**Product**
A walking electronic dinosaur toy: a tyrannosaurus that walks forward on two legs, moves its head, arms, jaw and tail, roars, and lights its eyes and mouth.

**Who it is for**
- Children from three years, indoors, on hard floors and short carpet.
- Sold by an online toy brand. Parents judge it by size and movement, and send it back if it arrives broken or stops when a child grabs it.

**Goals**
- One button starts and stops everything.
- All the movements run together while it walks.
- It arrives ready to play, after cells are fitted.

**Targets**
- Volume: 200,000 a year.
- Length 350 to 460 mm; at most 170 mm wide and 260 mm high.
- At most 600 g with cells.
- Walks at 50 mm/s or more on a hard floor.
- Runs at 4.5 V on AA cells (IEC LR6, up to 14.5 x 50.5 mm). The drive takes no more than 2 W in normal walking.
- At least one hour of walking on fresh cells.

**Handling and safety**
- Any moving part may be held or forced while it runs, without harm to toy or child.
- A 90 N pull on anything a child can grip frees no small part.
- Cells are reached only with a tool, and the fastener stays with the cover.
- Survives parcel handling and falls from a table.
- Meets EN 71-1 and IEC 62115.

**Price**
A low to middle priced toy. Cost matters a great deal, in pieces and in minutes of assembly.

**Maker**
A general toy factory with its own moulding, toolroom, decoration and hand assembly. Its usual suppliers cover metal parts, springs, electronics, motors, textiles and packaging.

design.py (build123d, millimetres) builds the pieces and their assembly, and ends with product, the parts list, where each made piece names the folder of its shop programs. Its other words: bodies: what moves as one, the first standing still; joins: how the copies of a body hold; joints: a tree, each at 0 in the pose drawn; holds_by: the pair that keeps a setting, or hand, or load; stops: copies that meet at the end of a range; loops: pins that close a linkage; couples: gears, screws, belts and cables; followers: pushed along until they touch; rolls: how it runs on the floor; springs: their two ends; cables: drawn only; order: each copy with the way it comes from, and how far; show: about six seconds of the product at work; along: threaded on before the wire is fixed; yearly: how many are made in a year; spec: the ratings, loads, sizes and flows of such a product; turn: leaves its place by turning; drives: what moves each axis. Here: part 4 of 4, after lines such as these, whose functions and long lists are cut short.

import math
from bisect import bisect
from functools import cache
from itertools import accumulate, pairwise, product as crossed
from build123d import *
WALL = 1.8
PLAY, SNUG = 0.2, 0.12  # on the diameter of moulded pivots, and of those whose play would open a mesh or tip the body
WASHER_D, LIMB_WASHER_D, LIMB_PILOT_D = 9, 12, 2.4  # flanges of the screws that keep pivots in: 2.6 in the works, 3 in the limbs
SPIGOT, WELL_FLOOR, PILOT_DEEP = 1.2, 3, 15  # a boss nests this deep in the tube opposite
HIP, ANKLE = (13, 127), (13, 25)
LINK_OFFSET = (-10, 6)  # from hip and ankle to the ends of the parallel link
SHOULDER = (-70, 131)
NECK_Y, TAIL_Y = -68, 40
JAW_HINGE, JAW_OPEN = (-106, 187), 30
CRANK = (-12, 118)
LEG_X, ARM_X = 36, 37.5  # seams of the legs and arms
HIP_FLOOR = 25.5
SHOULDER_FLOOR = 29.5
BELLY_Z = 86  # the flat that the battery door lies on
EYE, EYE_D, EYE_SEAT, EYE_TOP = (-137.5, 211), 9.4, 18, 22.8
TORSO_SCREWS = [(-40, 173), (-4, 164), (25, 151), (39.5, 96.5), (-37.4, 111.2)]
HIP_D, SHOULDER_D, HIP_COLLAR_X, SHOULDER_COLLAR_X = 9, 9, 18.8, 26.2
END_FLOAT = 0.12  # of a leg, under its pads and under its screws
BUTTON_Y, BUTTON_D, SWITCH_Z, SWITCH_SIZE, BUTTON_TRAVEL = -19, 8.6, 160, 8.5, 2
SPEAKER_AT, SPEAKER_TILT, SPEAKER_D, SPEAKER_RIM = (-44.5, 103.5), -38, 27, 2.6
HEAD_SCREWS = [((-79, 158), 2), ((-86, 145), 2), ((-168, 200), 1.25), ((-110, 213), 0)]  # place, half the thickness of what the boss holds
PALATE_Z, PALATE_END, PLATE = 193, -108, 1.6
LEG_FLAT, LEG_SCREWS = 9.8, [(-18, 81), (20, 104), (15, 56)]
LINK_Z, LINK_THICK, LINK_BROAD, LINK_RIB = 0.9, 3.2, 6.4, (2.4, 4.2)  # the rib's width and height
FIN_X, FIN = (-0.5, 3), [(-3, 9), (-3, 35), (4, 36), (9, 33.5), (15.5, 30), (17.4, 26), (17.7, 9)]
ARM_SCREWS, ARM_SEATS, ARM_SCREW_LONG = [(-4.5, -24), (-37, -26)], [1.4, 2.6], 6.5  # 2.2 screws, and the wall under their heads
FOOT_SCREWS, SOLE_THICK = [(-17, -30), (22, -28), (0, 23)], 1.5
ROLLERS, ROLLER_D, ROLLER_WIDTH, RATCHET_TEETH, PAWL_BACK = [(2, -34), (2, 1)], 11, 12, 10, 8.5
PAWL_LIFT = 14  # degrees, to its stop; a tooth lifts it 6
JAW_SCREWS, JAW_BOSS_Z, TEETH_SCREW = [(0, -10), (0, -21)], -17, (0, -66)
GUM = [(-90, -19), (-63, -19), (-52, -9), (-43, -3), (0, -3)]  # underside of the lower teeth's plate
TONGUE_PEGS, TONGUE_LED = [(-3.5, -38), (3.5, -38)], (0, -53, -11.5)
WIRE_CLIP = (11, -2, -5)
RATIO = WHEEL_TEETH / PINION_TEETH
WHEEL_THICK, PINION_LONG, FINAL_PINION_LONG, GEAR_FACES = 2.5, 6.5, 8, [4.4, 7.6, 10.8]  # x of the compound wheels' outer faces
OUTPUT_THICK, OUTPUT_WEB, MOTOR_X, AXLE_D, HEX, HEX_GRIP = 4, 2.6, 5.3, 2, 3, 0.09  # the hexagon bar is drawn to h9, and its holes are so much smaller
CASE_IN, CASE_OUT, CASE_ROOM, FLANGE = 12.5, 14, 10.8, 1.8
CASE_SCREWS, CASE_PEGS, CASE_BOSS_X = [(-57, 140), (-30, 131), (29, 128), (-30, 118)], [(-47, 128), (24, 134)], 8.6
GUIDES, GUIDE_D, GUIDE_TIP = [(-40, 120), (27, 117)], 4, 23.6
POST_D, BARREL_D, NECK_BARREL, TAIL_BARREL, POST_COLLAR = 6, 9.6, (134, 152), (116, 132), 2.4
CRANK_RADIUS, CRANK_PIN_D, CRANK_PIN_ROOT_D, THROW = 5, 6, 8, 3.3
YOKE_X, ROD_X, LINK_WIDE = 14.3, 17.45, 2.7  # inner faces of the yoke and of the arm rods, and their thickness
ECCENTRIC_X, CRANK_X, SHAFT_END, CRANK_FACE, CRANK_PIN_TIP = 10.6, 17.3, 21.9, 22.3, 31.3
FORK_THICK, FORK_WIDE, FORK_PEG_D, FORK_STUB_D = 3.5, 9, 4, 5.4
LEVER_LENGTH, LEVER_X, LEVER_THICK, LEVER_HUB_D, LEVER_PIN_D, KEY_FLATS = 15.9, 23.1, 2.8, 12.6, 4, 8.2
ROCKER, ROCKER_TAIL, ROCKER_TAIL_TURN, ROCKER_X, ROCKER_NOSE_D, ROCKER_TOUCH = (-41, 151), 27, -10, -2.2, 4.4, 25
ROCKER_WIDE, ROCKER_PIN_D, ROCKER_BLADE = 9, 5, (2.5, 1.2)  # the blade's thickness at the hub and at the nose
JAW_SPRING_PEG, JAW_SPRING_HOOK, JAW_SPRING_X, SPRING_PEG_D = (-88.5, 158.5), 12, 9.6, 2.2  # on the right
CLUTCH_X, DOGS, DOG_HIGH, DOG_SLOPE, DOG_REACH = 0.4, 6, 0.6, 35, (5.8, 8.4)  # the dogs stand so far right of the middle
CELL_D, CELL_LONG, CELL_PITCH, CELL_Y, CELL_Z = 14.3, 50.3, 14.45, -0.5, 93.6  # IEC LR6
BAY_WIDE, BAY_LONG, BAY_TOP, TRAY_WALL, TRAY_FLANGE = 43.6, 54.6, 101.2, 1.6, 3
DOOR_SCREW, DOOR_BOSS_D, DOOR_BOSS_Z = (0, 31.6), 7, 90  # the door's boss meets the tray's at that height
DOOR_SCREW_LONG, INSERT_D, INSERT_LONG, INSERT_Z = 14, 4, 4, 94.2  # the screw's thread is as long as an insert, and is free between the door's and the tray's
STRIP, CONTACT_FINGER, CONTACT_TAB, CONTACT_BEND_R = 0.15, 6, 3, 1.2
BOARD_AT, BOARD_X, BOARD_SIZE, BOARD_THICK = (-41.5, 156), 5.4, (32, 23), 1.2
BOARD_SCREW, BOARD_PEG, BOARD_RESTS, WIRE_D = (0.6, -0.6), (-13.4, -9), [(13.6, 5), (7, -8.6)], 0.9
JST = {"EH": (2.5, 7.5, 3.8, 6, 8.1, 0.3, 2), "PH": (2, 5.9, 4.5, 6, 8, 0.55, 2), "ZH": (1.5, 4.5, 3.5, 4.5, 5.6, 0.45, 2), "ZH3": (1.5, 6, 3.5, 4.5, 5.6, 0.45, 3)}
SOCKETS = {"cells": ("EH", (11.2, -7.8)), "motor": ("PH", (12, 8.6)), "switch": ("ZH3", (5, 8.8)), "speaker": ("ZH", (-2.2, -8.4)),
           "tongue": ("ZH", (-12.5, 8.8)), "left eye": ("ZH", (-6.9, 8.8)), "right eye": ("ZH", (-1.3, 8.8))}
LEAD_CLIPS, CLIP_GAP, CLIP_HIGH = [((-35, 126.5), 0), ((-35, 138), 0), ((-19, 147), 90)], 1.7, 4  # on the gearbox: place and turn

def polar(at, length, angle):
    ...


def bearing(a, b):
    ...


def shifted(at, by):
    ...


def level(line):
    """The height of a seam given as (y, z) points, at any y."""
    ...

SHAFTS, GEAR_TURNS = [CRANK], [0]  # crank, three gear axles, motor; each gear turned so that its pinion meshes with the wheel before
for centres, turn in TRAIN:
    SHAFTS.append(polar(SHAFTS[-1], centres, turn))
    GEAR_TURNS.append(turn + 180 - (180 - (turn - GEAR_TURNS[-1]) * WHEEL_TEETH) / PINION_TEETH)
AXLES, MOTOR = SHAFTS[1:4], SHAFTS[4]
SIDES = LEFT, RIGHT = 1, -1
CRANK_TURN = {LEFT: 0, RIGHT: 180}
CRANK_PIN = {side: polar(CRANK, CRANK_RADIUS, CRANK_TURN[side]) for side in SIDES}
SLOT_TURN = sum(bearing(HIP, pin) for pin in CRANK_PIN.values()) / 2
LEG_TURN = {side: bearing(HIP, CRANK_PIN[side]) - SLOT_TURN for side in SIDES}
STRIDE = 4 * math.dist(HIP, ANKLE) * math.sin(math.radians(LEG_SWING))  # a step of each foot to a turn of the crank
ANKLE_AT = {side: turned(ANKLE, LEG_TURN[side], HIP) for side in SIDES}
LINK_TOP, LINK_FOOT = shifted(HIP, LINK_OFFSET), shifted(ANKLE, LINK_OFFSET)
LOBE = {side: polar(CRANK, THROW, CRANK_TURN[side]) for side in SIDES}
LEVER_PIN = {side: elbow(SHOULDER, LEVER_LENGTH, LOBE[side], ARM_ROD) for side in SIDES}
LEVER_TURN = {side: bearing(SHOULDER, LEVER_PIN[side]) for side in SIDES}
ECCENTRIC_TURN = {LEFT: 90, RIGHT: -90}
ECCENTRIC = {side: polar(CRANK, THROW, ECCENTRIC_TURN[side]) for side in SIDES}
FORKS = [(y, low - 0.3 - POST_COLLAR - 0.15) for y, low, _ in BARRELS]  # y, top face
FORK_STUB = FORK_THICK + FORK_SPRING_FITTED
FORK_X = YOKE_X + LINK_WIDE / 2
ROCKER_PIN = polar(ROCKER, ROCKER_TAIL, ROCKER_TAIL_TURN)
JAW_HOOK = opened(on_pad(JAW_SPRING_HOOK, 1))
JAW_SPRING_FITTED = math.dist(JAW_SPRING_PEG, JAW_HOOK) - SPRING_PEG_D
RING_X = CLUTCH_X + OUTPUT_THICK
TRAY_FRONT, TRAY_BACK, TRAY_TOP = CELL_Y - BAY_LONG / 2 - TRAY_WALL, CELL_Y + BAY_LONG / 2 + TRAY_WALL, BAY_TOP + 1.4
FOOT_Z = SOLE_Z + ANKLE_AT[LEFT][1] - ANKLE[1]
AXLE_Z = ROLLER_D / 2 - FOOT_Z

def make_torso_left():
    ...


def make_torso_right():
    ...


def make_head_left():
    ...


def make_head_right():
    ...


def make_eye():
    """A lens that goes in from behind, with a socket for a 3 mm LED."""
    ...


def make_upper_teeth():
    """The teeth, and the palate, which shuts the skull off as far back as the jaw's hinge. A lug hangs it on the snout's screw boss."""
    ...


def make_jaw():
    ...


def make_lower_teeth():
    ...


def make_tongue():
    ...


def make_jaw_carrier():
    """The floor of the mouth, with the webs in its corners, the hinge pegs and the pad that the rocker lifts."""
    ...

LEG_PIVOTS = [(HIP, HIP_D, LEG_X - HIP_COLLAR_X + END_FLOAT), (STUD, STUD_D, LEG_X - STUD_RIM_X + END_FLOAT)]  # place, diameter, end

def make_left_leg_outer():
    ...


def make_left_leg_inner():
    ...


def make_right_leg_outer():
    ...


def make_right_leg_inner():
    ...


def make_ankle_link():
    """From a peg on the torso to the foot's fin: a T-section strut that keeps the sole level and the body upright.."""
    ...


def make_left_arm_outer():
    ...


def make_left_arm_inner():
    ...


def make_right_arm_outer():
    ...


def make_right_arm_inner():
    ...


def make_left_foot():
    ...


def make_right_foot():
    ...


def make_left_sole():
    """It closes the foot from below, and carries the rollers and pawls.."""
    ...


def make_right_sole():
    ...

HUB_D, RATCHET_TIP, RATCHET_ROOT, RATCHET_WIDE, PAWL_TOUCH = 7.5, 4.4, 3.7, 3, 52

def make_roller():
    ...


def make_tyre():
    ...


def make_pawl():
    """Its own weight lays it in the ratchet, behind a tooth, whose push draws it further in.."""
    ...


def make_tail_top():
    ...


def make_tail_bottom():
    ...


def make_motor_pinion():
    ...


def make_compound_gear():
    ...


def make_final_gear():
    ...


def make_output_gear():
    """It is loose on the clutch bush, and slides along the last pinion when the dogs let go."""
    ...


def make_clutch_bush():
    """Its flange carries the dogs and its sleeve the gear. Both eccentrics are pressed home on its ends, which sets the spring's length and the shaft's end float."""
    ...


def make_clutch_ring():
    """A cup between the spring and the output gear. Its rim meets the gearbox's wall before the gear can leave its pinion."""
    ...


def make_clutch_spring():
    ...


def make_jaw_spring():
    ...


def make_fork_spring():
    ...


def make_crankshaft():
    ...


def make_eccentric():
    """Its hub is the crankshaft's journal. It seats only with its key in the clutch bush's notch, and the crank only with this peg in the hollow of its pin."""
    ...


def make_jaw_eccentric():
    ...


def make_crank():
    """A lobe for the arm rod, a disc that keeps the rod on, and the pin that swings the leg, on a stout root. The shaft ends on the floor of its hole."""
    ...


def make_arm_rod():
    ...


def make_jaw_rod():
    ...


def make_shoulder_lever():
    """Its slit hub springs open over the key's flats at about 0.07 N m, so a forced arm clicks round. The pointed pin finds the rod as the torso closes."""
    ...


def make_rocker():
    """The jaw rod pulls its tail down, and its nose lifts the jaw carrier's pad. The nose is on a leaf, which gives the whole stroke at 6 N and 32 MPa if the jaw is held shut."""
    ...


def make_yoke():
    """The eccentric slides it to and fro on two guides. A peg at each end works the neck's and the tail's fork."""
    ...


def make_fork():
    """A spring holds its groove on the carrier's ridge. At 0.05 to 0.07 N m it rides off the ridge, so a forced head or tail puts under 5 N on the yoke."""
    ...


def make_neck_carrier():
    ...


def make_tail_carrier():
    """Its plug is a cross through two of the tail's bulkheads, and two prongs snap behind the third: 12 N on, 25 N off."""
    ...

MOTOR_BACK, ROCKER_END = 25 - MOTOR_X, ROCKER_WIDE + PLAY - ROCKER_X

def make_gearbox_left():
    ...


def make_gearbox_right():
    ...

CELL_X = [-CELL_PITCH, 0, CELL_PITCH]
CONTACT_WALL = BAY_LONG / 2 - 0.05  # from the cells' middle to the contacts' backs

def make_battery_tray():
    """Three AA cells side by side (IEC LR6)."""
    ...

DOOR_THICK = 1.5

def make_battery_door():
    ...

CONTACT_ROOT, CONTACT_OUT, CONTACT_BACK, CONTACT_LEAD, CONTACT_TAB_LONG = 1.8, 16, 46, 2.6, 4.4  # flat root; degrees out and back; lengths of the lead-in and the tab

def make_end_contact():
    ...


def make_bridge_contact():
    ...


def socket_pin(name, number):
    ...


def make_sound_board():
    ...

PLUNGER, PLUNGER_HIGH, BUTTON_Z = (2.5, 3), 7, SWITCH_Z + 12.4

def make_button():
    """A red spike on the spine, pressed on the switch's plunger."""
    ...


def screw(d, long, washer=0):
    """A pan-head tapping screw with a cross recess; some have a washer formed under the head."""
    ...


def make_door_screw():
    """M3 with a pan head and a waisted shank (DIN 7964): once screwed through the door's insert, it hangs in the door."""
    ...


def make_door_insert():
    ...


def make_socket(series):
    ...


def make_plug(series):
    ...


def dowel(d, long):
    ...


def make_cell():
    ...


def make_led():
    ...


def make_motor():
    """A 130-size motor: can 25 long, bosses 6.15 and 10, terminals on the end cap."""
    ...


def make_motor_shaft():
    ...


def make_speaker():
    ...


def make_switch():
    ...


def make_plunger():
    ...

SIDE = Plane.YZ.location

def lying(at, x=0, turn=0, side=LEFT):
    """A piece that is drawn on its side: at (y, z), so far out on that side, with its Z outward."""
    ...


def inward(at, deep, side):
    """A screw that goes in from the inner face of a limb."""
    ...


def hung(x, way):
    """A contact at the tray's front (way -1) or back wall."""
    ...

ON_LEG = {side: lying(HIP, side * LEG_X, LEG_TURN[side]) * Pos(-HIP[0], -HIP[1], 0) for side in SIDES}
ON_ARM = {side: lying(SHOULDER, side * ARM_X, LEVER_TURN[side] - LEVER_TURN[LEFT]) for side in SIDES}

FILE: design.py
ON_FOOT = {side: Pos(side * LEG_X, ANKLE_AT[side][0] - ANKLE[0], FOOT_Z) for side in SIDES}
ON_JAW = Pos(0, *JAW_HINGE) * Rot(JAW_OPEN, 0, 0)
ON_SPEAKER = Pos(0, *SPEAKER_AT) * Rot(SPEAKER_TILT, 0, 0)
ON_ROLLER = [ON_FOOT[side] * lying((y, AXLE_Z), side * x + ROLLER_WIDTH / 2 - RATCHET_WIDE) for side in SIDES for x, y in ROLLERS]
ON_EYE = [lying(EYE, EYE_SEAT, 0, side) for side in SIDES]
ON_LED = [*(place * Pos(0, 0, -2) for place in ON_EYE), ON_JAW * Pos(*TONGUE_LED) * Pos(0, 0, -1)]
ON_SOCKET = {series: [lying(shifted(BOARD_AT, at), BOARD_X + BOARD_THICK) for kind, at in SOCKETS.values() if kind == series] for series in JST}
SPRING_WAY = bearing(JAW_SPRING_PEG, JAW_HOOK)
SPRING_ENDS = [(-JAW_SPRING_X, *polar(JAW_SPRING_PEG, SPRING_PEG_D / 2 + along, SPRING_WAY)) for along in (0, JAW_SPRING_FITTED)]

if __name__ == "__main__":
    eye, led, cell, gear = make_eye(), make_led(), make_cell(), make_compound_gear()
    crank, arm_rod, lever, link = make_crank(), make_arm_rod(), make_shoulder_lever(), make_ankle_link()
    roller, tyre, pawl = make_roller(), make_tyre(), make_pawl()
    fork, fork_spring, limb_screw = make_fork(), make_fork_spring(), screw(3, 10, LIMB_WASHER_D)
    sockets, plugs = ({series: make(series) for series in JST} for make in (make_socket, make_plug))
    end_contact, bridge_contact, insert = make_end_contact(), make_bridge_contact(), make_door_insert()
    tapping, small_tapping, washer_head = screw(2.6, 8), screw(2.2, ARM_SCREW_LONG), screw(2.6, 10, WASHER_D)
    gear_axle, roller_axle, ankle_pin = dowel(AXLE_D, 26), dowel(AXLE_D, 16), dowel(3, 16)
    assembly = Compound(children=[
        SIDE * make_torso_left(),  # Torso left-1
        SIDE * make_torso_right(),  # Torso right-1
        *[lying(at, WELL_FLOOR, 0, RIGHT) * tapping for at in TORSO_SCREWS],  # Torso screw
        SIDE * make_head_left(),  # Head left-1
        SIDE * make_head_right(),  # Head right-1
        *[lying(at, held + WELL_FLOOR, 0, RIGHT) * tapping for at, held in HEAD_SCREWS],  # Head screw
        *[place * eye for place in ON_EYE],  # Eye
        *[place * led for place in ON_LED[:2]],  # Eye LED
        Pos(0, 0, 0) * make_upper_teeth(),  # Upper teeth-1
        ON_JAW * make_jaw(),  # Jaw-1
        ON_JAW * make_lower_teeth(),  # Lower teeth-1
        ON_JAW * make_tongue(),  # Tongue-1
        ON_LED[2] * led,  # Tongue LED-1
        ON_JAW * make_jaw_carrier(),  # Jaw carrier-1
        *[ON_JAW * Pos(*at, JAW_BOSS_Z + WALL) * tapping for at in JAW_SCREWS],  # Jaw screw
        ON_JAW * Pos(*TEETH_SCREW, level(GUM)(TEETH_SCREW[1]) + PLATE) * tapping,  # Teeth screw-1
        Pos(SPRING_ENDS[0]) * Rot(SPRING_WAY - 90, 0, 0) * make_jaw_spring(),  # Jaw spring-1
        ON_ARM[LEFT] * make_left_arm_outer(),  # Left arm outer-1
        ON_ARM[LEFT] * make_left_arm_inner(),  # Left arm inner-1
        ON_ARM[RIGHT] * make_right_arm_outer(),  # Right arm outer-1
        ON_ARM[RIGHT] * make_right_arm_inner(),  # Right arm inner-1
        *[ON_ARM[side] * inward(at, seat, side) * small_tapping for side in SIDES for at, seat in zip(ARM_SCREWS, ARM_SEATS)],  # Arm screw
        *[lying(SHOULDER, LEVER_X, LEVER_TURN[side], side) * lever for side in SIDES],  # Shoulder lever
        *[ON_ARM[side] * inward((0, 0), ARM_X - LEVER_X + END_FLOAT, side) * limb_screw for side in SIDES],  # Shoulder screw
        ON_LEG[LEFT] * make_left_leg_outer(),  # Left leg outer-1
        ON_LEG[LEFT] * make_left_leg_inner(),  # Left leg inner-1
        ON_LEG[RIGHT] * make_right_leg_outer(),  # Right leg outer-1
        ON_LEG[RIGHT] * make_right_leg_inner(),  # Right leg inner-1
        *[ON_LEG[side] * inward(at, WELL_FLOOR, side) * tapping for side in SIDES for at in LEG_SCREWS],  # Leg screw
        *[ON_LEG[side] * inward(at, end, side) * limb_screw for side in SIDES for at, _, end in LEG_PIVOTS],  # Hip screw
        *[lying(ANKLE_AT[side], LEG_X - 8, 0, side) * ankle_pin for side in SIDES],  # Ankle pin
        *[lying(LINK_TOP, LEG_X - LINK_Z, LEG_TURN[side] - 90, side) * link for side in SIDES],  # Ankle link
        ON_FOOT[LEFT] * make_left_foot(),  # Left foot-1
        ON_FOOT[LEFT] * make_left_sole(),  # Left sole-1
        ON_FOOT[RIGHT] * make_right_foot(),  # Right foot-1
        ON_FOOT[RIGHT] * make_right_sole(),  # Right sole-1
        *[ON_FOOT[side] * Pos(side * x, y, 1.9) * Rot(180, 0, 0) * tapping for side in SIDES for x, y in FOOT_SCREWS],  # Sole screw
        *[place * roller for place in ON_ROLLER],  # Roller
        *[place * Pos(0, 0, -0.5) * tyre for place in ON_ROLLER],  # Tyre
        *[place * Pos(PAWL_BACK, 0, 0) * pawl for place in ON_ROLLER],  # Pawl
        *[place * Pos(0, 0, -11) * roller_axle for place in ON_ROLLER],  # Roller axle
        *[place * Pos(PAWL_BACK, 0, -11) * roller_axle for place in ON_ROLLER],  # Pawl axle
        Pos(0, 0, 0) * make_tail_top(),  # Tail top-1
        Pos(0, 0, 0) * make_tail_bottom(),  # Tail bottom-1
        SIDE * make_gearbox_left(),  # Gearbox left-1
        SIDE * make_gearbox_right(),  # Gearbox right-1
        *[lying(at, FLANGE) * tapping for at in CASE_SCREWS],  # Gearbox screw
        lying(MOTOR, MOTOR_X) * make_motor(),  # Motor-1
        lying(MOTOR, MOTOR_X) * make_motor_shaft(),  # Motor shaft-1
        lying(MOTOR, MOTOR_X + 2, GEAR_TURNS[4]) * make_motor_pinion(),  # Motor pinion-1
        *[lying(at, face, turn) * gear for at, face, turn in zip(AXLES[1:], GEAR_FACES[1:], GEAR_TURNS[2:])],  # Compound gear
        lying(AXLES[0], GEAR_FACES[0], GEAR_TURNS[1]) * make_final_gear(),  # Final gear-1
        *[lying(at, -13) * gear_axle for at in AXLES],  # Gear axle
        lying(CRANK, CLUTCH_X, 0, RIGHT) * make_output_gear(),  # Output gear-1
        lying(CRANK, CLUTCH_X, 0, RIGHT) * make_clutch_bush(),  # Clutch bush-1
        lying(CRANK, RING_X, 0, RIGHT) * make_clutch_ring(),  # Clutch ring-1
        lying(CRANK, -ECCENTRIC_X) * make_clutch_spring(),  # Clutch spring-1
        lying(CRANK) * make_crankshaft(),  # Crankshaft-1
        lying(CRANK, ECCENTRIC_X, ECCENTRIC_TURN[LEFT]) * make_eccentric(),  # Eccentric-1
        lying(CRANK, ECCENTRIC_X, ECCENTRIC_TURN[RIGHT], RIGHT) * make_jaw_eccentric(),  # Jaw eccentric-1
        *[lying(CRANK, CRANK_X, CRANK_TURN[side], side) * crank for side in SIDES],  # Crank
        *[lying(LOBE[side], ROD_X, bearing(LOBE[side], LEVER_PIN[side]), side) * arm_rod for side in SIDES],  # Arm rod
        lying(ECCENTRIC[RIGHT], YOKE_X, bearing(ECCENTRIC[RIGHT], ROCKER_PIN), RIGHT) * make_jaw_rod(),  # Jaw rod-1
        lying(ROCKER_PIN, YOKE_X + LINK_WIDE + PLAY, 0, RIGHT) * washer_head,  # Jaw rod screw-1
        lying(ROCKER, ROCKER_X) * make_rocker(),  # Rocker-1
        lying(ROCKER, ROCKER_END, 0, RIGHT) * washer_head,  # Rocker screw-1
        lying((0, 0), FORK_X) * make_yoke(),  # Yoke-1
        SIDE * make_neck_carrier(),  # Neck carrier-1
        SIDE * make_tail_carrier(),  # Tail carrier-1
        *[Pos(0, y, top) * fork for y, top in FORKS],  # Fork
        *[Pos(0, y, top - FORK_STUB) * fork_spring for y, top in FORKS],  # Fork spring
        *[Pos(0, y, top - FORK_STUB) * Rot(180, 0, 0) * washer_head for y, top in FORKS],  # Fork screw
        lying(BOARD_AT, BOARD_X) * make_sound_board(),  # Sound board-1
        lying(shifted(BOARD_AT, BOARD_SCREW), BOARD_X + BOARD_THICK) * screw(2.6, 6),  # Board screw-1
        *[place * sockets["EH"] for place in ON_SOCKET["EH"]],  # Supply socket
        *[place * plugs["EH"] for place in ON_SOCKET["EH"]],  # Supply plug
        *[place * sockets["PH"] for place in ON_SOCKET["PH"]],  # Power socket
        *[place * plugs["PH"] for place in ON_SOCKET["PH"]],  # Power plug
        *[place * sockets["ZH3"] for place in ON_SOCKET["ZH3"]],  # Control socket
        *[place * plugs["ZH3"] for place in ON_SOCKET["ZH3"]],  # Control plug
        *[place * sockets["ZH"] for place in ON_SOCKET["ZH"]],  # Signal socket
        *[place * plugs["ZH"] for place in ON_SOCKET["ZH"]],  # Signal plug
        ON_SPEAKER * make_speaker(),  # Speaker-1
        Pos(0, BUTTON_Y, SWITCH_Z) * make_switch(),  # Switch-1
        Pos(0, BUTTON_Y, SWITCH_Z) * make_plunger(),  # Switch plunger-1
        Pos(0, BUTTON_Y, BUTTON_Z) * make_button(),  # Button-1
        Pos(0, 0, 0) * make_battery_tray(),  # Battery tray-1
        *[hung(-way * CELL_PITCH, way) * end_contact for way in (-1, 1)],  # End contact
        *[hung(way * CELL_PITCH / 2, way) * bridge_contact for way in (-1, 1)],  # Bridge contact
        *[Pos(x, CELL_Y + way * CELL_LONG / 2, CELL_Z) * Rot(90 * way, 0, 0) * cell for x, way in zip(CELL_X, (1, -1, 1))],  # Cell
        Pos(0, 0, BELLY_Z) * Rot(0, 180, 0) * make_battery_door(),  # Battery door-1
        Pos(*DOOR_SCREW, BELLY_Z - DOOR_THICK) * Rot(180, 0, 0) * make_door_screw(),  # Door screw-1
        Pos(*DOOR_SCREW, INSERT_Z) * Rot(180, 0, 0) * insert,  # Door insert-1
        Pos(*DOOR_SCREW, DOOR_BOSS_Z) * insert,  # Door insert-2
    ])


def copies(name, *numbers):
    return [f"{name}-{n}" for n in numbers]


def ones(*names):
    return [f"{name}-1" for name in names]


def made(material, finish, *names, **more):
    return {name: {"folder": name.lower().replace(" ", "_"), "material": material, "finish": finish, **more} for name in names}


def bought(what, *names, **more):
    return {name: {"bought": what, **more} for name in names}


def hinge(name, on, moves, at, x=0, axis=(1, 0, 0), **more):
    return {"name": name, "type": "hinge", "on": on, "moves": moves, "at": [x, *at], "axis": list(axis), **more}


def pin(first, second, at, x, axis=(1, 0, 0), along=None):
    return {"between": [first, second], "at": [x, *at], "axis": list(axis), **({"type": "slot", "along": list(along)} if along else {})}


def put(names, way=None, travel=None, **more):
    return {"put": [names] if isinstance(names, str) else names, **({"from": list(way), "travel": travel} if way else {}), **more}


def facing(place, way=(0, 0, 1)):
    """A direction of a placed piece, in the toy."""
    return [round(v, 6) for v in (place * Pos(way)).position - place.position]


HAND = {LEFT: "left", RIGHT: "right"}
COPY = {LEFT: 1, RIGHT: 2}
WHEELS = [(f"{HAND[side]} {end}", side) for side in SIDES for end in ("front", "rear")]
FROM_LEFT, FROM_RIGHT, FROM_ABOVE, FROM_BELOW, FROM_BEHIND = (1, 0, 0), (-1, 0, 0), (0, 0, 1), (0, 0, -1), (0, 1, 0)
UPRIGHT = (0, 0, 1)
JAW_UP, JAW_DOWN = facing(ON_JAW), facing(ON_JAW, FROM_BELOW)
HIDE, LIME, ACETAL = "#25382f plastic", "#8fb32e plastic", "white plastic"


def limb_bodies(side):
    hand, title, n = HAND[side], HAND[side].title(), COPY[side]
    return {f"{hand} leg": [*ones(f"{title} leg outer", f"{title} leg inner"), *copies("Leg screw", 3 * n - 2, 3 * n - 1, 3 * n), *copies("Hip screw", 2 * n - 1, 2 * n), f"Ankle pin-{n}"],
            f"{hand} foot": [*ones(f"{title} foot", f"{title} sole"), *copies("Sole screw", 3 * n - 2, 3 * n - 1, 3 * n), *copies("Roller axle", 2 * n - 1, 2 * n), *copies("Pawl axle", 2 * n - 1, 2 * n)],
            f"{hand} ankle link": [f"Ankle link-{n}"],
            f"{hand} arm": [*ones(f"{title} arm outer", f"{title} arm inner"), *copies("Arm screw", 2 * n - 1, 2 * n), f"Shoulder lever-{n}", f"Shoulder screw-{n}"],
            f"{hand} arm rod": [f"Arm rod-{n}"]}


def limb_joints(side):
    hand = HAND[side]
    return [hinge(f"{hand} hip", "frame", f"{hand} leg", HIP, side * (HIP_FLOOR + HIP_COLLAR_X) / 2),
            hinge(f"{hand} ankle", f"{hand} leg", f"{hand} foot", ANKLE_AT[side], side * (LEG_X + sum(FIN_X) / 2)),
            hinge(f"{hand} link top", "frame", f"{hand} ankle link", LINK_TOP, side * (LEG_X - LINK_Z - LINK_THICK / 2)),
            hinge(f"{hand} big end", "crank", f"{hand} arm rod", LOBE[side], side * (ROD_X + LINK_WIDE / 2)),
            hinge(f"{hand} shoulder", "frame", f"{hand} arm", SHOULDER, side * (SHOULDER_FLOOR - 2))]


def limb_loops(side):
    hand = HAND[side]
    return [pin(f"{hand} leg", "crank", CRANK_PIN[side], side * (CRANK_PIN_TIP - 3), along=(0, *polar((0, 0), 1, SLOT_TURN + LEG_TURN[side]))),
            pin(f"{hand} ankle link", f"{hand} foot", shifted(ANKLE_AT[side], LINK_OFFSET), side * (LEG_X + sum(FIN_X) / 2)),
            pin(f"{hand} arm rod", f"{hand} arm", LEVER_PIN[side], side * (ROD_X + LINK_WIDE / 2))]


def limb_groups(side):
    """A foot, the leg that closes round it, and an arm."""
    hand, title, n, out, back = HAND[side], HAND[side].title(), COPY[side], (side, 0, 0), (-side, 0, 0)
    wheels = [step for k in (2 * n - 1, 2 * n) for step in (
        {"group": f"roller {k}", "steps": [put(f"Roller-{k}"), put(f"Tyre-{k}", FROM_RIGHT, 12), put(f"Roller axle-{k}", FROM_LEFT, 20)]},
        {"group": f"pawl {k}", "steps": [put(f"Pawl-{k}"), put(f"Pawl axle-{k}", FROM_LEFT, 20)]})]
    return [*wheels,
            {"group": f"{hand} foot", "steps": [put(f"{title} sole-1"), *(put(f"@{what} {k}", FROM_ABOVE, 20) for k in (2 * n - 1, 2 * n) for what in ("roller", "pawl")),
                                                put(f"{title} foot-1", FROM_ABOVE, 30), put(copies("Sole screw", 3 * n - 2, 3 * n - 1, 3 * n), FROM_BELOW, 15)]},
            {"group": f"{hand} leg", "steps": [put(f"{title} leg inner-1"), put(f"Ankle pin-{n}", out, 20), put(f"Ankle link-{n}", out, 20), put(f"@{hand} foot", out, 60),
                                               put(f"{title} leg outer-1", out, 50), put(copies("Leg screw", 3 * n - 2, 3 * n - 1, 3 * n), back, 25)]},
            {"group": f"{hand} arm", "steps": [put(f"{title} arm inner-1"), put(f"{title} arm outer-1", out, 20), put(copies("Arm screw", 2 * n - 1, 2 * n), back, 15)]},
            {"group": f"{hand} side", "steps": [put(f"Torso {hand}-1"), put(f"@{hand} leg", out, 30), put(copies("Hip screw", 2 * n - 1, 2 * n), back, 20),
                                                put(f"@{hand} arm", out, 20), put(f"Shoulder lever-{n}", back, 15), put(f"Shoulder screw-{n}", back, 20)]}]


def wire(colour, *stops):
    """A lead through (body, place) stops. It leaves the first and meets the last along the direction given with them."""
    places = [Vector(stop[1]) for stop in stops]
    ways = [stops[0][2], *((b - a).normalized() + (c - b).normalized() for a, b, c in zip(places, places[1:], places[2:])), stops[-1][2]]
    return {"d": WIRE_D, "finish": f"{colour} plastic",
            "through": [[stop[0], [round(v, 2) for v in at], [round(v, 3) for v in Vector(way).normalized()]] for stop, at, way in zip(stops, places, ways)]}


def run(body, *places):
    return [(body, at) for at in places]


def on(place, *at):
    return tuple((place * Pos(*at)).position)


def to_plug(name, number, way):
    """The last two stops of a lead that comes that way (y, z) to its pin of a plug."""
    at, top = shifted(BOARD_AT, socket_pin(name, number)), BOARD_X + BOARD_THICK + JST[SOCKETS[name][0]][4]
    return [("frame", (top + 3, *polar(at, -3.2, bearing((0, 0), way)))), ("frame", (top, *at), FROM_RIGHT)]


def in_clip(clip, k):
    """The place of one of the four leads that a clip holds."""
    at, turn = LEAD_CLIPS[clip]
    return (FLANGE + 0.7 + k // 2, *polar(at, (k % 2 - 0.5) * WIRE_D, turn))


def down_neck(k):
    """Six leads lie side by side along the left of the neck, with slack at its post."""
    return [*run("head", (14.4, -92 + 0.8 * k, 191 + 0.7 * k), (14.4, -78 + 0.8 * k, 172 + 0.8 * k)), *run("frame", (11.5 + 0.6 * k, -65, 160 + 0.5 * k), (14.5 + 0.5 * k, -59.5, 160 + 0.3 * k))]


def eye_wire(k, colour, plug):
    side, lead = (LEFT, RIGHT)[k // 2], (1.25, -1.25)[k % 2]
    x, y, z = on(ON_LED[k // 2], lead, 0, -4)
    return wire(colour, ("head", (x, y, z), (-side, 0, 0)), *run("head", (x - side * 4, y + 4, z - 1.5 + lead), (8, -121, 205 + k), (13, -104, 201 + k)), *down_neck(k + 2), *to_plug(plug, 2 - k % 2, (1, 1)))


def tongue_wire(k, colour):
    x, y, z = TONGUE_LED
    lead = (1.25, -1.25)[k]
    return wire(colour, ("jaw", on(ON_JAW, x + lead, y, z - 5), JAW_DOWN), *run("jaw", *(on(ON_JAW, a + lead * 0.36, b, c) for a, b, c in ((1, y + 4, z - 9), (7, -33, -15), (10.6, -14, -8), WIRE_CLIP, (11.4, 4, -5)))),
                *run("head", (13.6, -94 + k, 184 - k)), *down_neck(k)[1:], *to_plug("tongue", 2 - k, (1, 1)))


TAB_Z, SWITCH_PIN_Z = BAY_TOP + CONTACT_TAB_LONG, SWITCH_Z - 3

# One rail: three LR6 cells, 4.5 V, by a 3 A plug. The motor takes 0.46 A at its rated torque, 0.7 A with the clutch slipping, and 1 A at the start; the whole toy 1.3 A at most.
# It passes a resettable fuse, a 4 A MOSFET and a 3 A diode against reversed cells. The latching switch carries only the MOSFET's gate current, and cuts everything.
# The motor lies across the 4.1 V behind them, by a 2 A plug. The sound chip pulses the speaker through a transistor and 10 ohm, 0.11 A and 0.19 W on average,
# and sinks the three LEDs, 5 to 7 mA each through its own resistor. Each has a pair of 28 AWG leads with a keyed plug. There is no brake, encoder or sensor.
CABLES = [
    wire("red", ("frame", (CELL_PITCH, CELL_Y - CONTACT_WALL + STRIP / 2, TAB_Z), FROM_ABOVE), *run("frame", (11.5, -29.5, 110), (6.5, -33.5, 115), (4, -34.7, 120), in_clip(0, 3), in_clip(1, 3), (4, -34.4, 140.5), (9, -33, 142.5)),
         *to_plug("cells", 1, (0, 1))),
    wire("black", ("frame", (-CELL_PITCH, CELL_Y + CONTACT_WALL - STRIP / 2, TAB_Z), FROM_ABOVE), *run("frame", (-12, 23.5, 108.5), (-7, 17, 105), (0, 5, 103.3), (4, -13, 103.2), (5, -24, 104.5), (5, -31, 111),
         (5, -33.8, 116), (3, -34.3, 120), in_clip(0, 1), in_clip(1, 1), (3, -34.2, 140.7), (8, -31.5, 142.5)), *to_plug("cells", 2, (0, 1))),
    *(wire("orange", ("frame", (0, BUTTON_Y + way * 2.5, SWITCH_PIN_Z), FROM_BELOW), *run("frame", (3.5, BUTTON_Y + way * 2.5, 153.8), (10, -23 + way, 155 - way / 2), (14, -30, 158 - way / 2)),
           *to_plug("switch", number, (-1, 1))) for number, way in ((1, -1), (3, 1))),
    *(wire(colour, ("frame", (MOTOR_X - 23, MOTOR[0] + way * 2.8, MOTOR[1] + 9.6), FROM_ABOVE), *run("frame", (-14.5, MOTOR[0] + way * 2.8, 159.6), (-4, 5 + way, 160), (3 + way / 2, -2, 158.6),
           (3.5 + way / 2, -10, 152), in_clip(2, 1 + way), (7, -24, 149 + way / 2), (15, -27 + way / 2, 156)), *to_plug("motor", number, (0, 1))) for colour, way, number in (("red", 1, 2), ("black", -1, 1))),
    *(wire("white", ("frame", on(ON_SPEAKER, x, -9.75, SPEAKER_RIM + 0.6), facing(ON_SPEAKER)), *run("frame", (x, -47, 118), (x, -43.5, 124.5), (3.5 + k / 2, -38.4, 124.6), (2.5 + k / 2, -36, 123.8), in_clip(0, k), in_clip(1, k), (2.8 + k / 2, -35.6, 140.8), (8 + k / 2, -39, 142.5)),
           *to_plug("speaker", number, (-1, 1))) for x, k, number in ((3, 0, 1), (5.8, 2, 2))),
    tongue_wire(0, "yellow"), tongue_wire(1, "blue"),
    eye_wire(0, "yellow", "left eye"), eye_wire(1, "green", "left eye"), eye_wire(2, "yellow", "right eye"), eye_wire(3, "green", "right eye"),
]

GEARS = ["Output gear-1", "Final gear-1", *copies("Compound gear", 1, 2), "Motor pinion-1"]
CONNECTORS = [(f"{kind} socket-{k}", f"{kind} plug-{k}") for kind, series in (("Supply", "EH"), ("Power", "PH"), ("Control", "ZH3"), ("Signal", "ZH")) for k in range(1, len(ON_SOCKET[series]) + 1)]
PLUG = {name: plug for name, (_, plug) in zip(SOCKETS, CONNECTORS)}
SPINDLES = ["crank", "third gear", "second gear", "first gear", "motor"]
NECK_PEG, TAIL_PEG = ((y, top - FORK_THICK / 2) for y, top in FORKS)

product = {
    "name": "Walking tyrannosaurus toy",
    "yearly": 200000,
    "pieces": {
        **made("ABS", HIDE, "Torso left", "Torso right", "Head left", "Head right", "Tail top", "Tail bottom", "Left foot", "Right foot", "Left sole", "Right sole", "Battery door",
               *(f"{hand} {what} {half}" for hand in ("Left", "Right") for what in ("leg", "arm") for half in ("outer", "inner"))),
        **made("ABS", LIME, "Jaw"),
        **made("ABS", "black plastic", "Jaw carrier", "Battery tray", "Gearbox left", "Gearbox right"),
        **made("ABS", "white plastic", "Upper teeth", "Lower teeth"),
        **made("ABS", "#d8281e plastic", "Button"),
        **made("PC", "#e0301e plastic", "Tongue"),
        **made("PC", "#b8e030 plastic", "Eye"),
        **made("acetal (POM)", ACETAL, "Motor pinion", "Compound gear", "Final gear", "Clutch bush", "Clutch ring", "Eccentric", "Jaw eccentric", "Crank", "Jaw rod", "Rocker", "Roller", "Pawl"),
        **made("acetal (POM)", "black plastic", "Arm rod", "Shoulder lever", "Yoke", "Fork", "Neck carrier", "Tail carrier", "Ankle link"),
        **made("PA6", ACETAL, "Output gear"),
        **made("TPE", "black rubber", "Tyre"),
        **made("free-cutting steel 11SMnPb30", "steel", "Crankshaft"),
        **made("spring steel", "steel", "Clutch spring", "Jaw spring", "Fork spring"),
        **made("spring steel", "nickel", "End contact", "Bridge contact", flexible=True),
        **made("FR4", "green", "Sound board"),
        **bought("TAPPING 2.6x8", "Torso screw", "Head screw", "Jaw screw", "Teeth screw", "Leg screw", "Sole screw", "Gearbox screw"),
        **bought("TAPPING 2.2x6.5", "Arm screw"), **bought("TAPPING 2.6x6", "Board screw"),
        **bought("washer-head tapping screw 2.6 x 10", "Rocker screw", "Jaw rod screw", "Fork screw", material="steel", finish="zinc steel", grams=0.9,
                 threads=[{"male": True, "d": 2.6, "pitch": -1.17, "from": [0, 0, 0], "to": [0, 0, -10]}]),
        **bought("washer-head tapping screw 3 x 10", "Hip screw", "Shoulder screw", material="steel", finish="zinc steel", grams=1.3,
                 threads=[{"male": True, "d": 3, "pitch": -1.35, "from": [0, 0, 0], "to": [0, 0, -10]}]),
        **bought("captive pan-head screw M3 x 14, waisted shank", "Door screw", material="steel", finish="zinc steel", grams=0.8,
                 threads=[{"male": True, "d": 3, "pitch": 0.5, "from": [0, 0, INSERT_LONG - DOOR_SCREW_LONG], "to": [0, 0, -DOOR_SCREW_LONG]}]),
        **bought("INSERT M3x4", "Door insert"),
        **bought("JST B2B-EH-A socket, 3 A", "Supply socket", material="PA6", finish="white plastic", grams=0.17),
        **bought("JST EHR-2 plug, 3 A", "Supply plug", material="PA6", finish="white plastic", grams=0.17),
        **bought("JST B2B-PH-K socket, 2 A", "Power socket", material="PA6", finish="white plastic", grams=0.15),
        **bought("JST PHR-2 plug, 2 A", "Power plug", material="PA6", finish="white plastic", grams=0.15),
        **bought("JST B3B-ZR socket, 1 A", "Control socket", material="PA6", finish="white plastic", grams=0.11),
        **bought("JST ZHR-3 plug, 1 A", "Control plug", material="PA6", finish="white plastic", grams=0.11),
        **bought("JST B2B-ZR socket, 1 A", "Signal socket", material="PA6", finish="white plastic", grams=0.08),
        **bought("JST ZHR-2 plug, 1 A", "Signal plug", material="PA6", finish="white plastic", grams=0.08),
        **bought("ISO2338 2x26", "Gear axle"), **bought("ISO2338 2x16", "Roller axle", "Pawl axle"), **bought("ISO2338 3x16", "Ankle pin"),
        **bought("CELL AA", "Cell"),
        **bought("LED 3", "Eye LED", finish="green plastic"), **bought("LED 3", "Tongue LED", finish="red plastic"),
        **bought("130-size DC motor 4.5 V 1.5 W, 9600 rpm, 4.4 mN m at stall", "Motor", material="steel", finish="zinc steel", grams=16),
        **bought("130-size DC motor 4.5 V 1.5 W, 9600 rpm, 4.4 mN m at stall", "Motor shaft", material="steel", finish="steel", grams=1),
        **bought("speaker 27 mm, 8 ohm 0.5 W", "Speaker", material="steel", finish="zinc steel", grams=6),
        **bought("latching push switch 8.5 x 8.5, 30 V 0.1 A", "Switch", material="PA6", finish="blue plastic", grams=0.8),
        **bought("latching push switch 8.5 x 8.5, 30 V 0.1 A", "Switch plunger", material="PA6", finish="white plastic", grams=0.2),
    },
    "bodies": {
        "frame": ones("Torso left", "Torso right"),
        # the output gear and its ring turn with the crank until the clutch slips
        "crank": [*ones("Crankshaft", "Output gear", "Clutch bush", "Clutch ring", "Clutch spring", "Eccentric", "Jaw eccentric"), *copies("Crank", 1, 2)],
        **{name: [gear] for name, gear in zip(SPINDLES[1:4], GEARS[1:4])},
        "motor": ones("Motor shaft", "Motor pinion"),
        **limb_bodies(LEFT), **limb_bodies(RIGHT),
        **{f"{name} roller": [f"Roller-{k}", f"Tyre-{k}"] for k, (name, _) in enumerate(WHEELS, 1)},
        **{f"{name} pawl": [f"Pawl-{k}"] for k, (name, _) in enumerate(WHEELS, 1)},
        "yoke": ["Yoke-1"], "jaw rod": ["Jaw rod-1"], "rocker": ones("Rocker", "Jaw rod screw"),
        # each fork turns with its carrier until a hand forces it
        "head": [*ones("Head left", "Head right", "Upper teeth", "Neck carrier", "Fork", "Fork spring", "Fork screw"), *copies("Head screw", 1, 2, 3, 4), *copies("Eye", 1, 2), *copies("Eye LED", 1, 2)],
        "jaw": [*ones("Jaw", "Lower teeth", "Tongue", "Tongue LED", "Jaw carrier", "Teeth screw"), *copies("Jaw screw", 1, 2)],
        "tail": [*ones("Tail top", "Tail bottom", "Tail carrier"), "Fork-2", "Fork spring-2", "Fork screw-2"],
        "button": ones("Button", "Switch plunger"),
    },
    "joins": [
        ["Motor pinion-1", "Motor shaft-1", "press"], ["Button-1", "Switch plunger-1", "press"], ["Motor-1", "Gearbox right-1", "press"],
        ["Door insert-1", "Battery tray-1", "press"], ["Door insert-2", "Battery door-1", "press"],
        *([socket, "Sound board-1", "solder"] for socket, _ in CONNECTORS), *([plug, socket, "press"] for socket, plug in CONNECTORS),
        *([name, "Crankshaft-1", "press"] for name in (*ones("Clutch bush", "Eccentric", "Jaw eccentric"), *copies("Crank", 1, 2))),
        *([f"Tyre-{k}", f"Roller-{k}", "press"] for k in (1, 2, 3, 4)),
        *([name, "Battery tray-1", "press"] for name in (*copies("End contact", 1, 2), *copies("Bridge contact", 1, 2))),
        *([f"Eye-{COPY[side]}", f"Head {HAND[side]}-1", "glue"] for side in SIDES), *([f"Eye LED-{k}", f"Eye-{k}", "glue"] for k in (1, 2)),
        ["Tongue LED-1", "Lower teeth-1", "glue"], ["Tongue-1", "Lower teeth-1", "glue"],
        ["Tail top-1", "Tail bottom-1", "glue"], ["Tail carrier-1", "Tail top-1", "snap"], ["Tail carrier-1", "Tail bottom-1", "snap"],
    ],
    "joints": [
        hinge("crank", "frame", "crank", CRANK),
        *(hinge(name, "frame", name, at) for name, at in zip(SPINDLES[1:], SHAFTS[1:])),
        *limb_joints(LEFT), *limb_joints(RIGHT),
        *(hinge(f"{name} roller", f"{HAND[side]} foot", f"{name} roller", tuple(place.position)[1:], place.position.X - 3) for (name, side), place in zip(WHEELS, ON_ROLLER)),
        *(hinge(f"{name} pawl", f"{HAND[side]} foot", f"{name} pawl", shifted(tuple(place.position)[1:], (PAWL_BACK, 0)), place.position.X - 3, range=[-PAWL_LIFT, 0]) for (name, side), place in zip(WHEELS, ON_ROLLER)),
        {"name": "yoke", "type": "slide", "on": "frame", "moves": "yoke", "at": [FORK_X, *GUIDES[0]], "axis": [0, 1, 0], "range": [-THROW, THROW]},
        hinge("neck", "frame", "head", (NECK_Y, sum(NECK_BARREL) / 2), axis=UPRIGHT),
        hinge("tail", "frame", "tail", (TAIL_Y, sum(TAIL_BARREL) / 2), axis=UPRIGHT),
        hinge("jaw rod", "crank", "jaw rod", ECCENTRIC[RIGHT], -FORK_X),
        hinge("rocker", "frame", "rocker", ROCKER, ROCKER_X - ROCKER_WIDE / 2),
        hinge("jaw", "head", "jaw", JAW_HINGE, range=[-26, 0]),
        {"name": "button", "type": "slide", "on": "frame", "moves": "button", "at": [0, BUTTON_Y, SWITCH_Z + SWITCH_SIZE], "axis": [0, 0, 1], "range": [-BUTTON_TRAVEL, 0],
         "holds_by": ["Switch-1", "Switch plunger-1"]},
    ],
    "stops": [{"joint": f"{name} pawl", "at": -PAWL_LIFT, "between": [f"Pawl-{k}", f"{HAND[side].title()} foot-1"]} for k, (name, side) in enumerate(WHEELS, 1)],
    "loops": [
        *limb_loops(LEFT), *limb_loops(RIGHT),
        pin("yoke", "crank", ECCENTRIC[LEFT], FORK_X, along=UPRIGHT),
        pin("head", "yoke", NECK_PEG, FORK_X, UPRIGHT, (1, 0, 0)), pin("tail", "yoke", TAIL_PEG, FORK_X, UPRIGHT, (1, 0, 0)),
        pin("jaw rod", "rocker", ROCKER_PIN, -FORK_X),
    ],
    "couples": [{"follows": SPINDLES[k + 1], "drive": SPINDLES[k], "ratio": -RATIO, "between": [GEARS[k + 1], GEARS[k]]} for k in range(4)],
    "followers": [{"joint": "jaw", "between": ["Jaw carrier-1", "Rocker-1"], "toward": -1},
                  *({"joint": f"{name} pawl", "between": [f"Pawl-{k}", f"Roller-{k}"], "toward": 1} for k, (name, _) in enumerate(WHEELS, 1))],
    "springs": [{"copy": "Jaw spring-1", "from": ["head", list(SPRING_ENDS[0])], "to": ["jaw", list(SPRING_ENDS[1])]}],
    "rolls": {"along": [0, -1, 0], "wheels": [[f"{name} roller", f"Tyre-{k}"] for k, (name, _) in enumerate(WHEELS, 1)]},
    "drives": [{"joint": "crank", "by": ["Motor-1", "Motor shaft-1"], "rated": 0.12, "peak": 0.2, "speed": 310}],  # 168:1 at 65%, on 4.1 V; the clutch slips at the peak
    "cables": CABLES,
    "order": [
        {"group": "motor", "steps": [put(["Motor-1", "Motor shaft-1"]), put("Motor pinion-1", FROM_LEFT, 12)]},
        {"group": "crankshaft", "steps": [put("Crank-2"), put("Crankshaft-1", FROM_LEFT, 10), *(put(name, FROM_LEFT, 50) for name in ("Arm rod-2", "Jaw eccentric-1", "Jaw rod-1"))]},
        *({"group": f"{name} post", "steps": [put(f"{name.title()} carrier-1"), *(put(f"{what}-{k}", FROM_BELOW, 15) for what in ("Fork", "Fork spring", "Fork screw"))]} for k, name in enumerate(("neck", "tail"), 1)),
        {"group": "board", "steps": [put("Sound board-1"), put([socket for socket, _ in CONNECTORS], FROM_LEFT, 10)]},
        {"group": "gearbox", "steps": [
            put("Gearbox right-1"), put("Rocker-1", FROM_RIGHT, 25), put("Rocker screw-1", FROM_RIGHT, 25), put("@crankshaft", FROM_RIGHT, 50), put("Jaw rod screw-1", FROM_RIGHT, 15),
            *(put(name, FROM_LEFT, 40) for name in ones("Clutch spring", "Clutch ring", "Output gear", "Clutch bush")), put(copies("Gear axle", 1, 2, 3), FROM_LEFT, 30),
            put("@motor", FROM_LEFT, 45), *(put(name, FROM_LEFT, 25) for name in GEARS[1:4]), put("@neck post", FROM_LEFT, 20), put("@tail post", FROM_LEFT, 20),
            put("Gearbox left-1", FROM_LEFT, 30), put(copies("Gearbox screw", 1, 2, 3, 4), FROM_LEFT, 25), put("@board", FROM_LEFT, 20), put("Board screw-1", FROM_LEFT, 20), put(PLUG["motor"], FROM_LEFT, 10),
            *(put(name, FROM_LEFT, 15) for name in ones("Eccentric", "Yoke", "Arm rod", "Crank"))]},
        {"group": "lower teeth", "steps": [put("Lower teeth-1"), put("Tongue LED-1", JAW_DOWN, 15)]},
        {"group": "jaw", "steps": [put("Jaw-1"), put("@lower teeth", JAW_UP, 30), put("Teeth screw-1", JAW_UP, 30), put("Tongue-1", JAW_UP, 20), put("Jaw carrier-1", JAW_UP, 35),
                                   put(copies("Jaw screw", 1, 2), JAW_UP, 35)]},
        *({"group": f"{HAND[side]} face", "steps": [put(f"Head {HAND[side]}-1"), put(f"Eye-{COPY[side]}", (-side, 0, 0), 25), put(f"Eye LED-{COPY[side]}", (-side, 0, 0), 25)]} for side in SIDES),
        *limb_groups(LEFT), *limb_groups(RIGHT),
        {"group": "switch", "steps": [put(["Switch-1", "Switch plunger-1"]), put("Button-1", FROM_ABOVE, 10)]},
        {"group": "tray", "steps": [put("Battery tray-1"), put([*copies("End contact", 1, 2), *copies("Bridge contact", 1, 2)], FROM_BELOW, 25), put("Door insert-1", FROM_BELOW, 10)]},
        {"group": "works", "steps": [put("@gearbox"), put("@left face", FROM_LEFT, 40), put("@jaw", FROM_RIGHT, 60), put("Upper teeth-1", FROM_RIGHT, 50), put("Jaw spring-1", FROM_RIGHT, 15),
                                     put("@right face", FROM_RIGHT, 40), put(copies("Head screw", 1, 2, 3, 4), FROM_RIGHT, 40), put([PLUG[name] for name in ("tongue", "left eye", "right eye")], FROM_LEFT, 10)]},
        put("@right side"), put("@works", FROM_LEFT, 80), put("@tray", FROM_LEFT, 50), put("Speaker-1", FROM_LEFT, 40), put("@switch", FROM_LEFT, 20),
        put([PLUG[name] for name in ("cells", "switch", "speaker")], FROM_LEFT, 10), put("@left side", FROM_LEFT, 80), put(copies("Torso screw", 1, 2, 3, 4, 5), FROM_RIGHT, 50),
        *(put(f"Cell-{k}", FROM_BELOW, 25) for k in (1, 2, 3)),
        {"group": "door", "steps": [put("Battery door-1"), put("Door insert-2", FROM_ABOVE, 10)]},
        {"put": ["@door"], "turn": {"at": [0, TRAY_FRONT - 1.5, BELLY_Z - DOOR_THICK / 2], "axis": [1, 0, 0], "angle": -7}, "path": [[0, 3, -0.4], [0, 0, -15]]}, put("Door screw-1", FROM_BELOW, 20),
        {"group": "tail", "steps": [put("Tail bottom-1"), put("Tail top-1", FROM_ABOVE, 15)]}, put("@tail", FROM_BEHIND, 60),
    ],
    "show": [{"move": {"button": -BUTTON_TRAVEL}, "seconds": 0.5}, {"light": True, "seconds": 0.5}, {"move": {"crank": 1440, "roll": round(4 * STRIDE)}, "seconds": 4.7, "steady": True}],
    "spec": {"size": [140, 415, 240], "grams": 520, "volts": 4.5, "watts": 2,
             "loads": [{"joint": "crank", "newton_metres": 0.2}]},
}
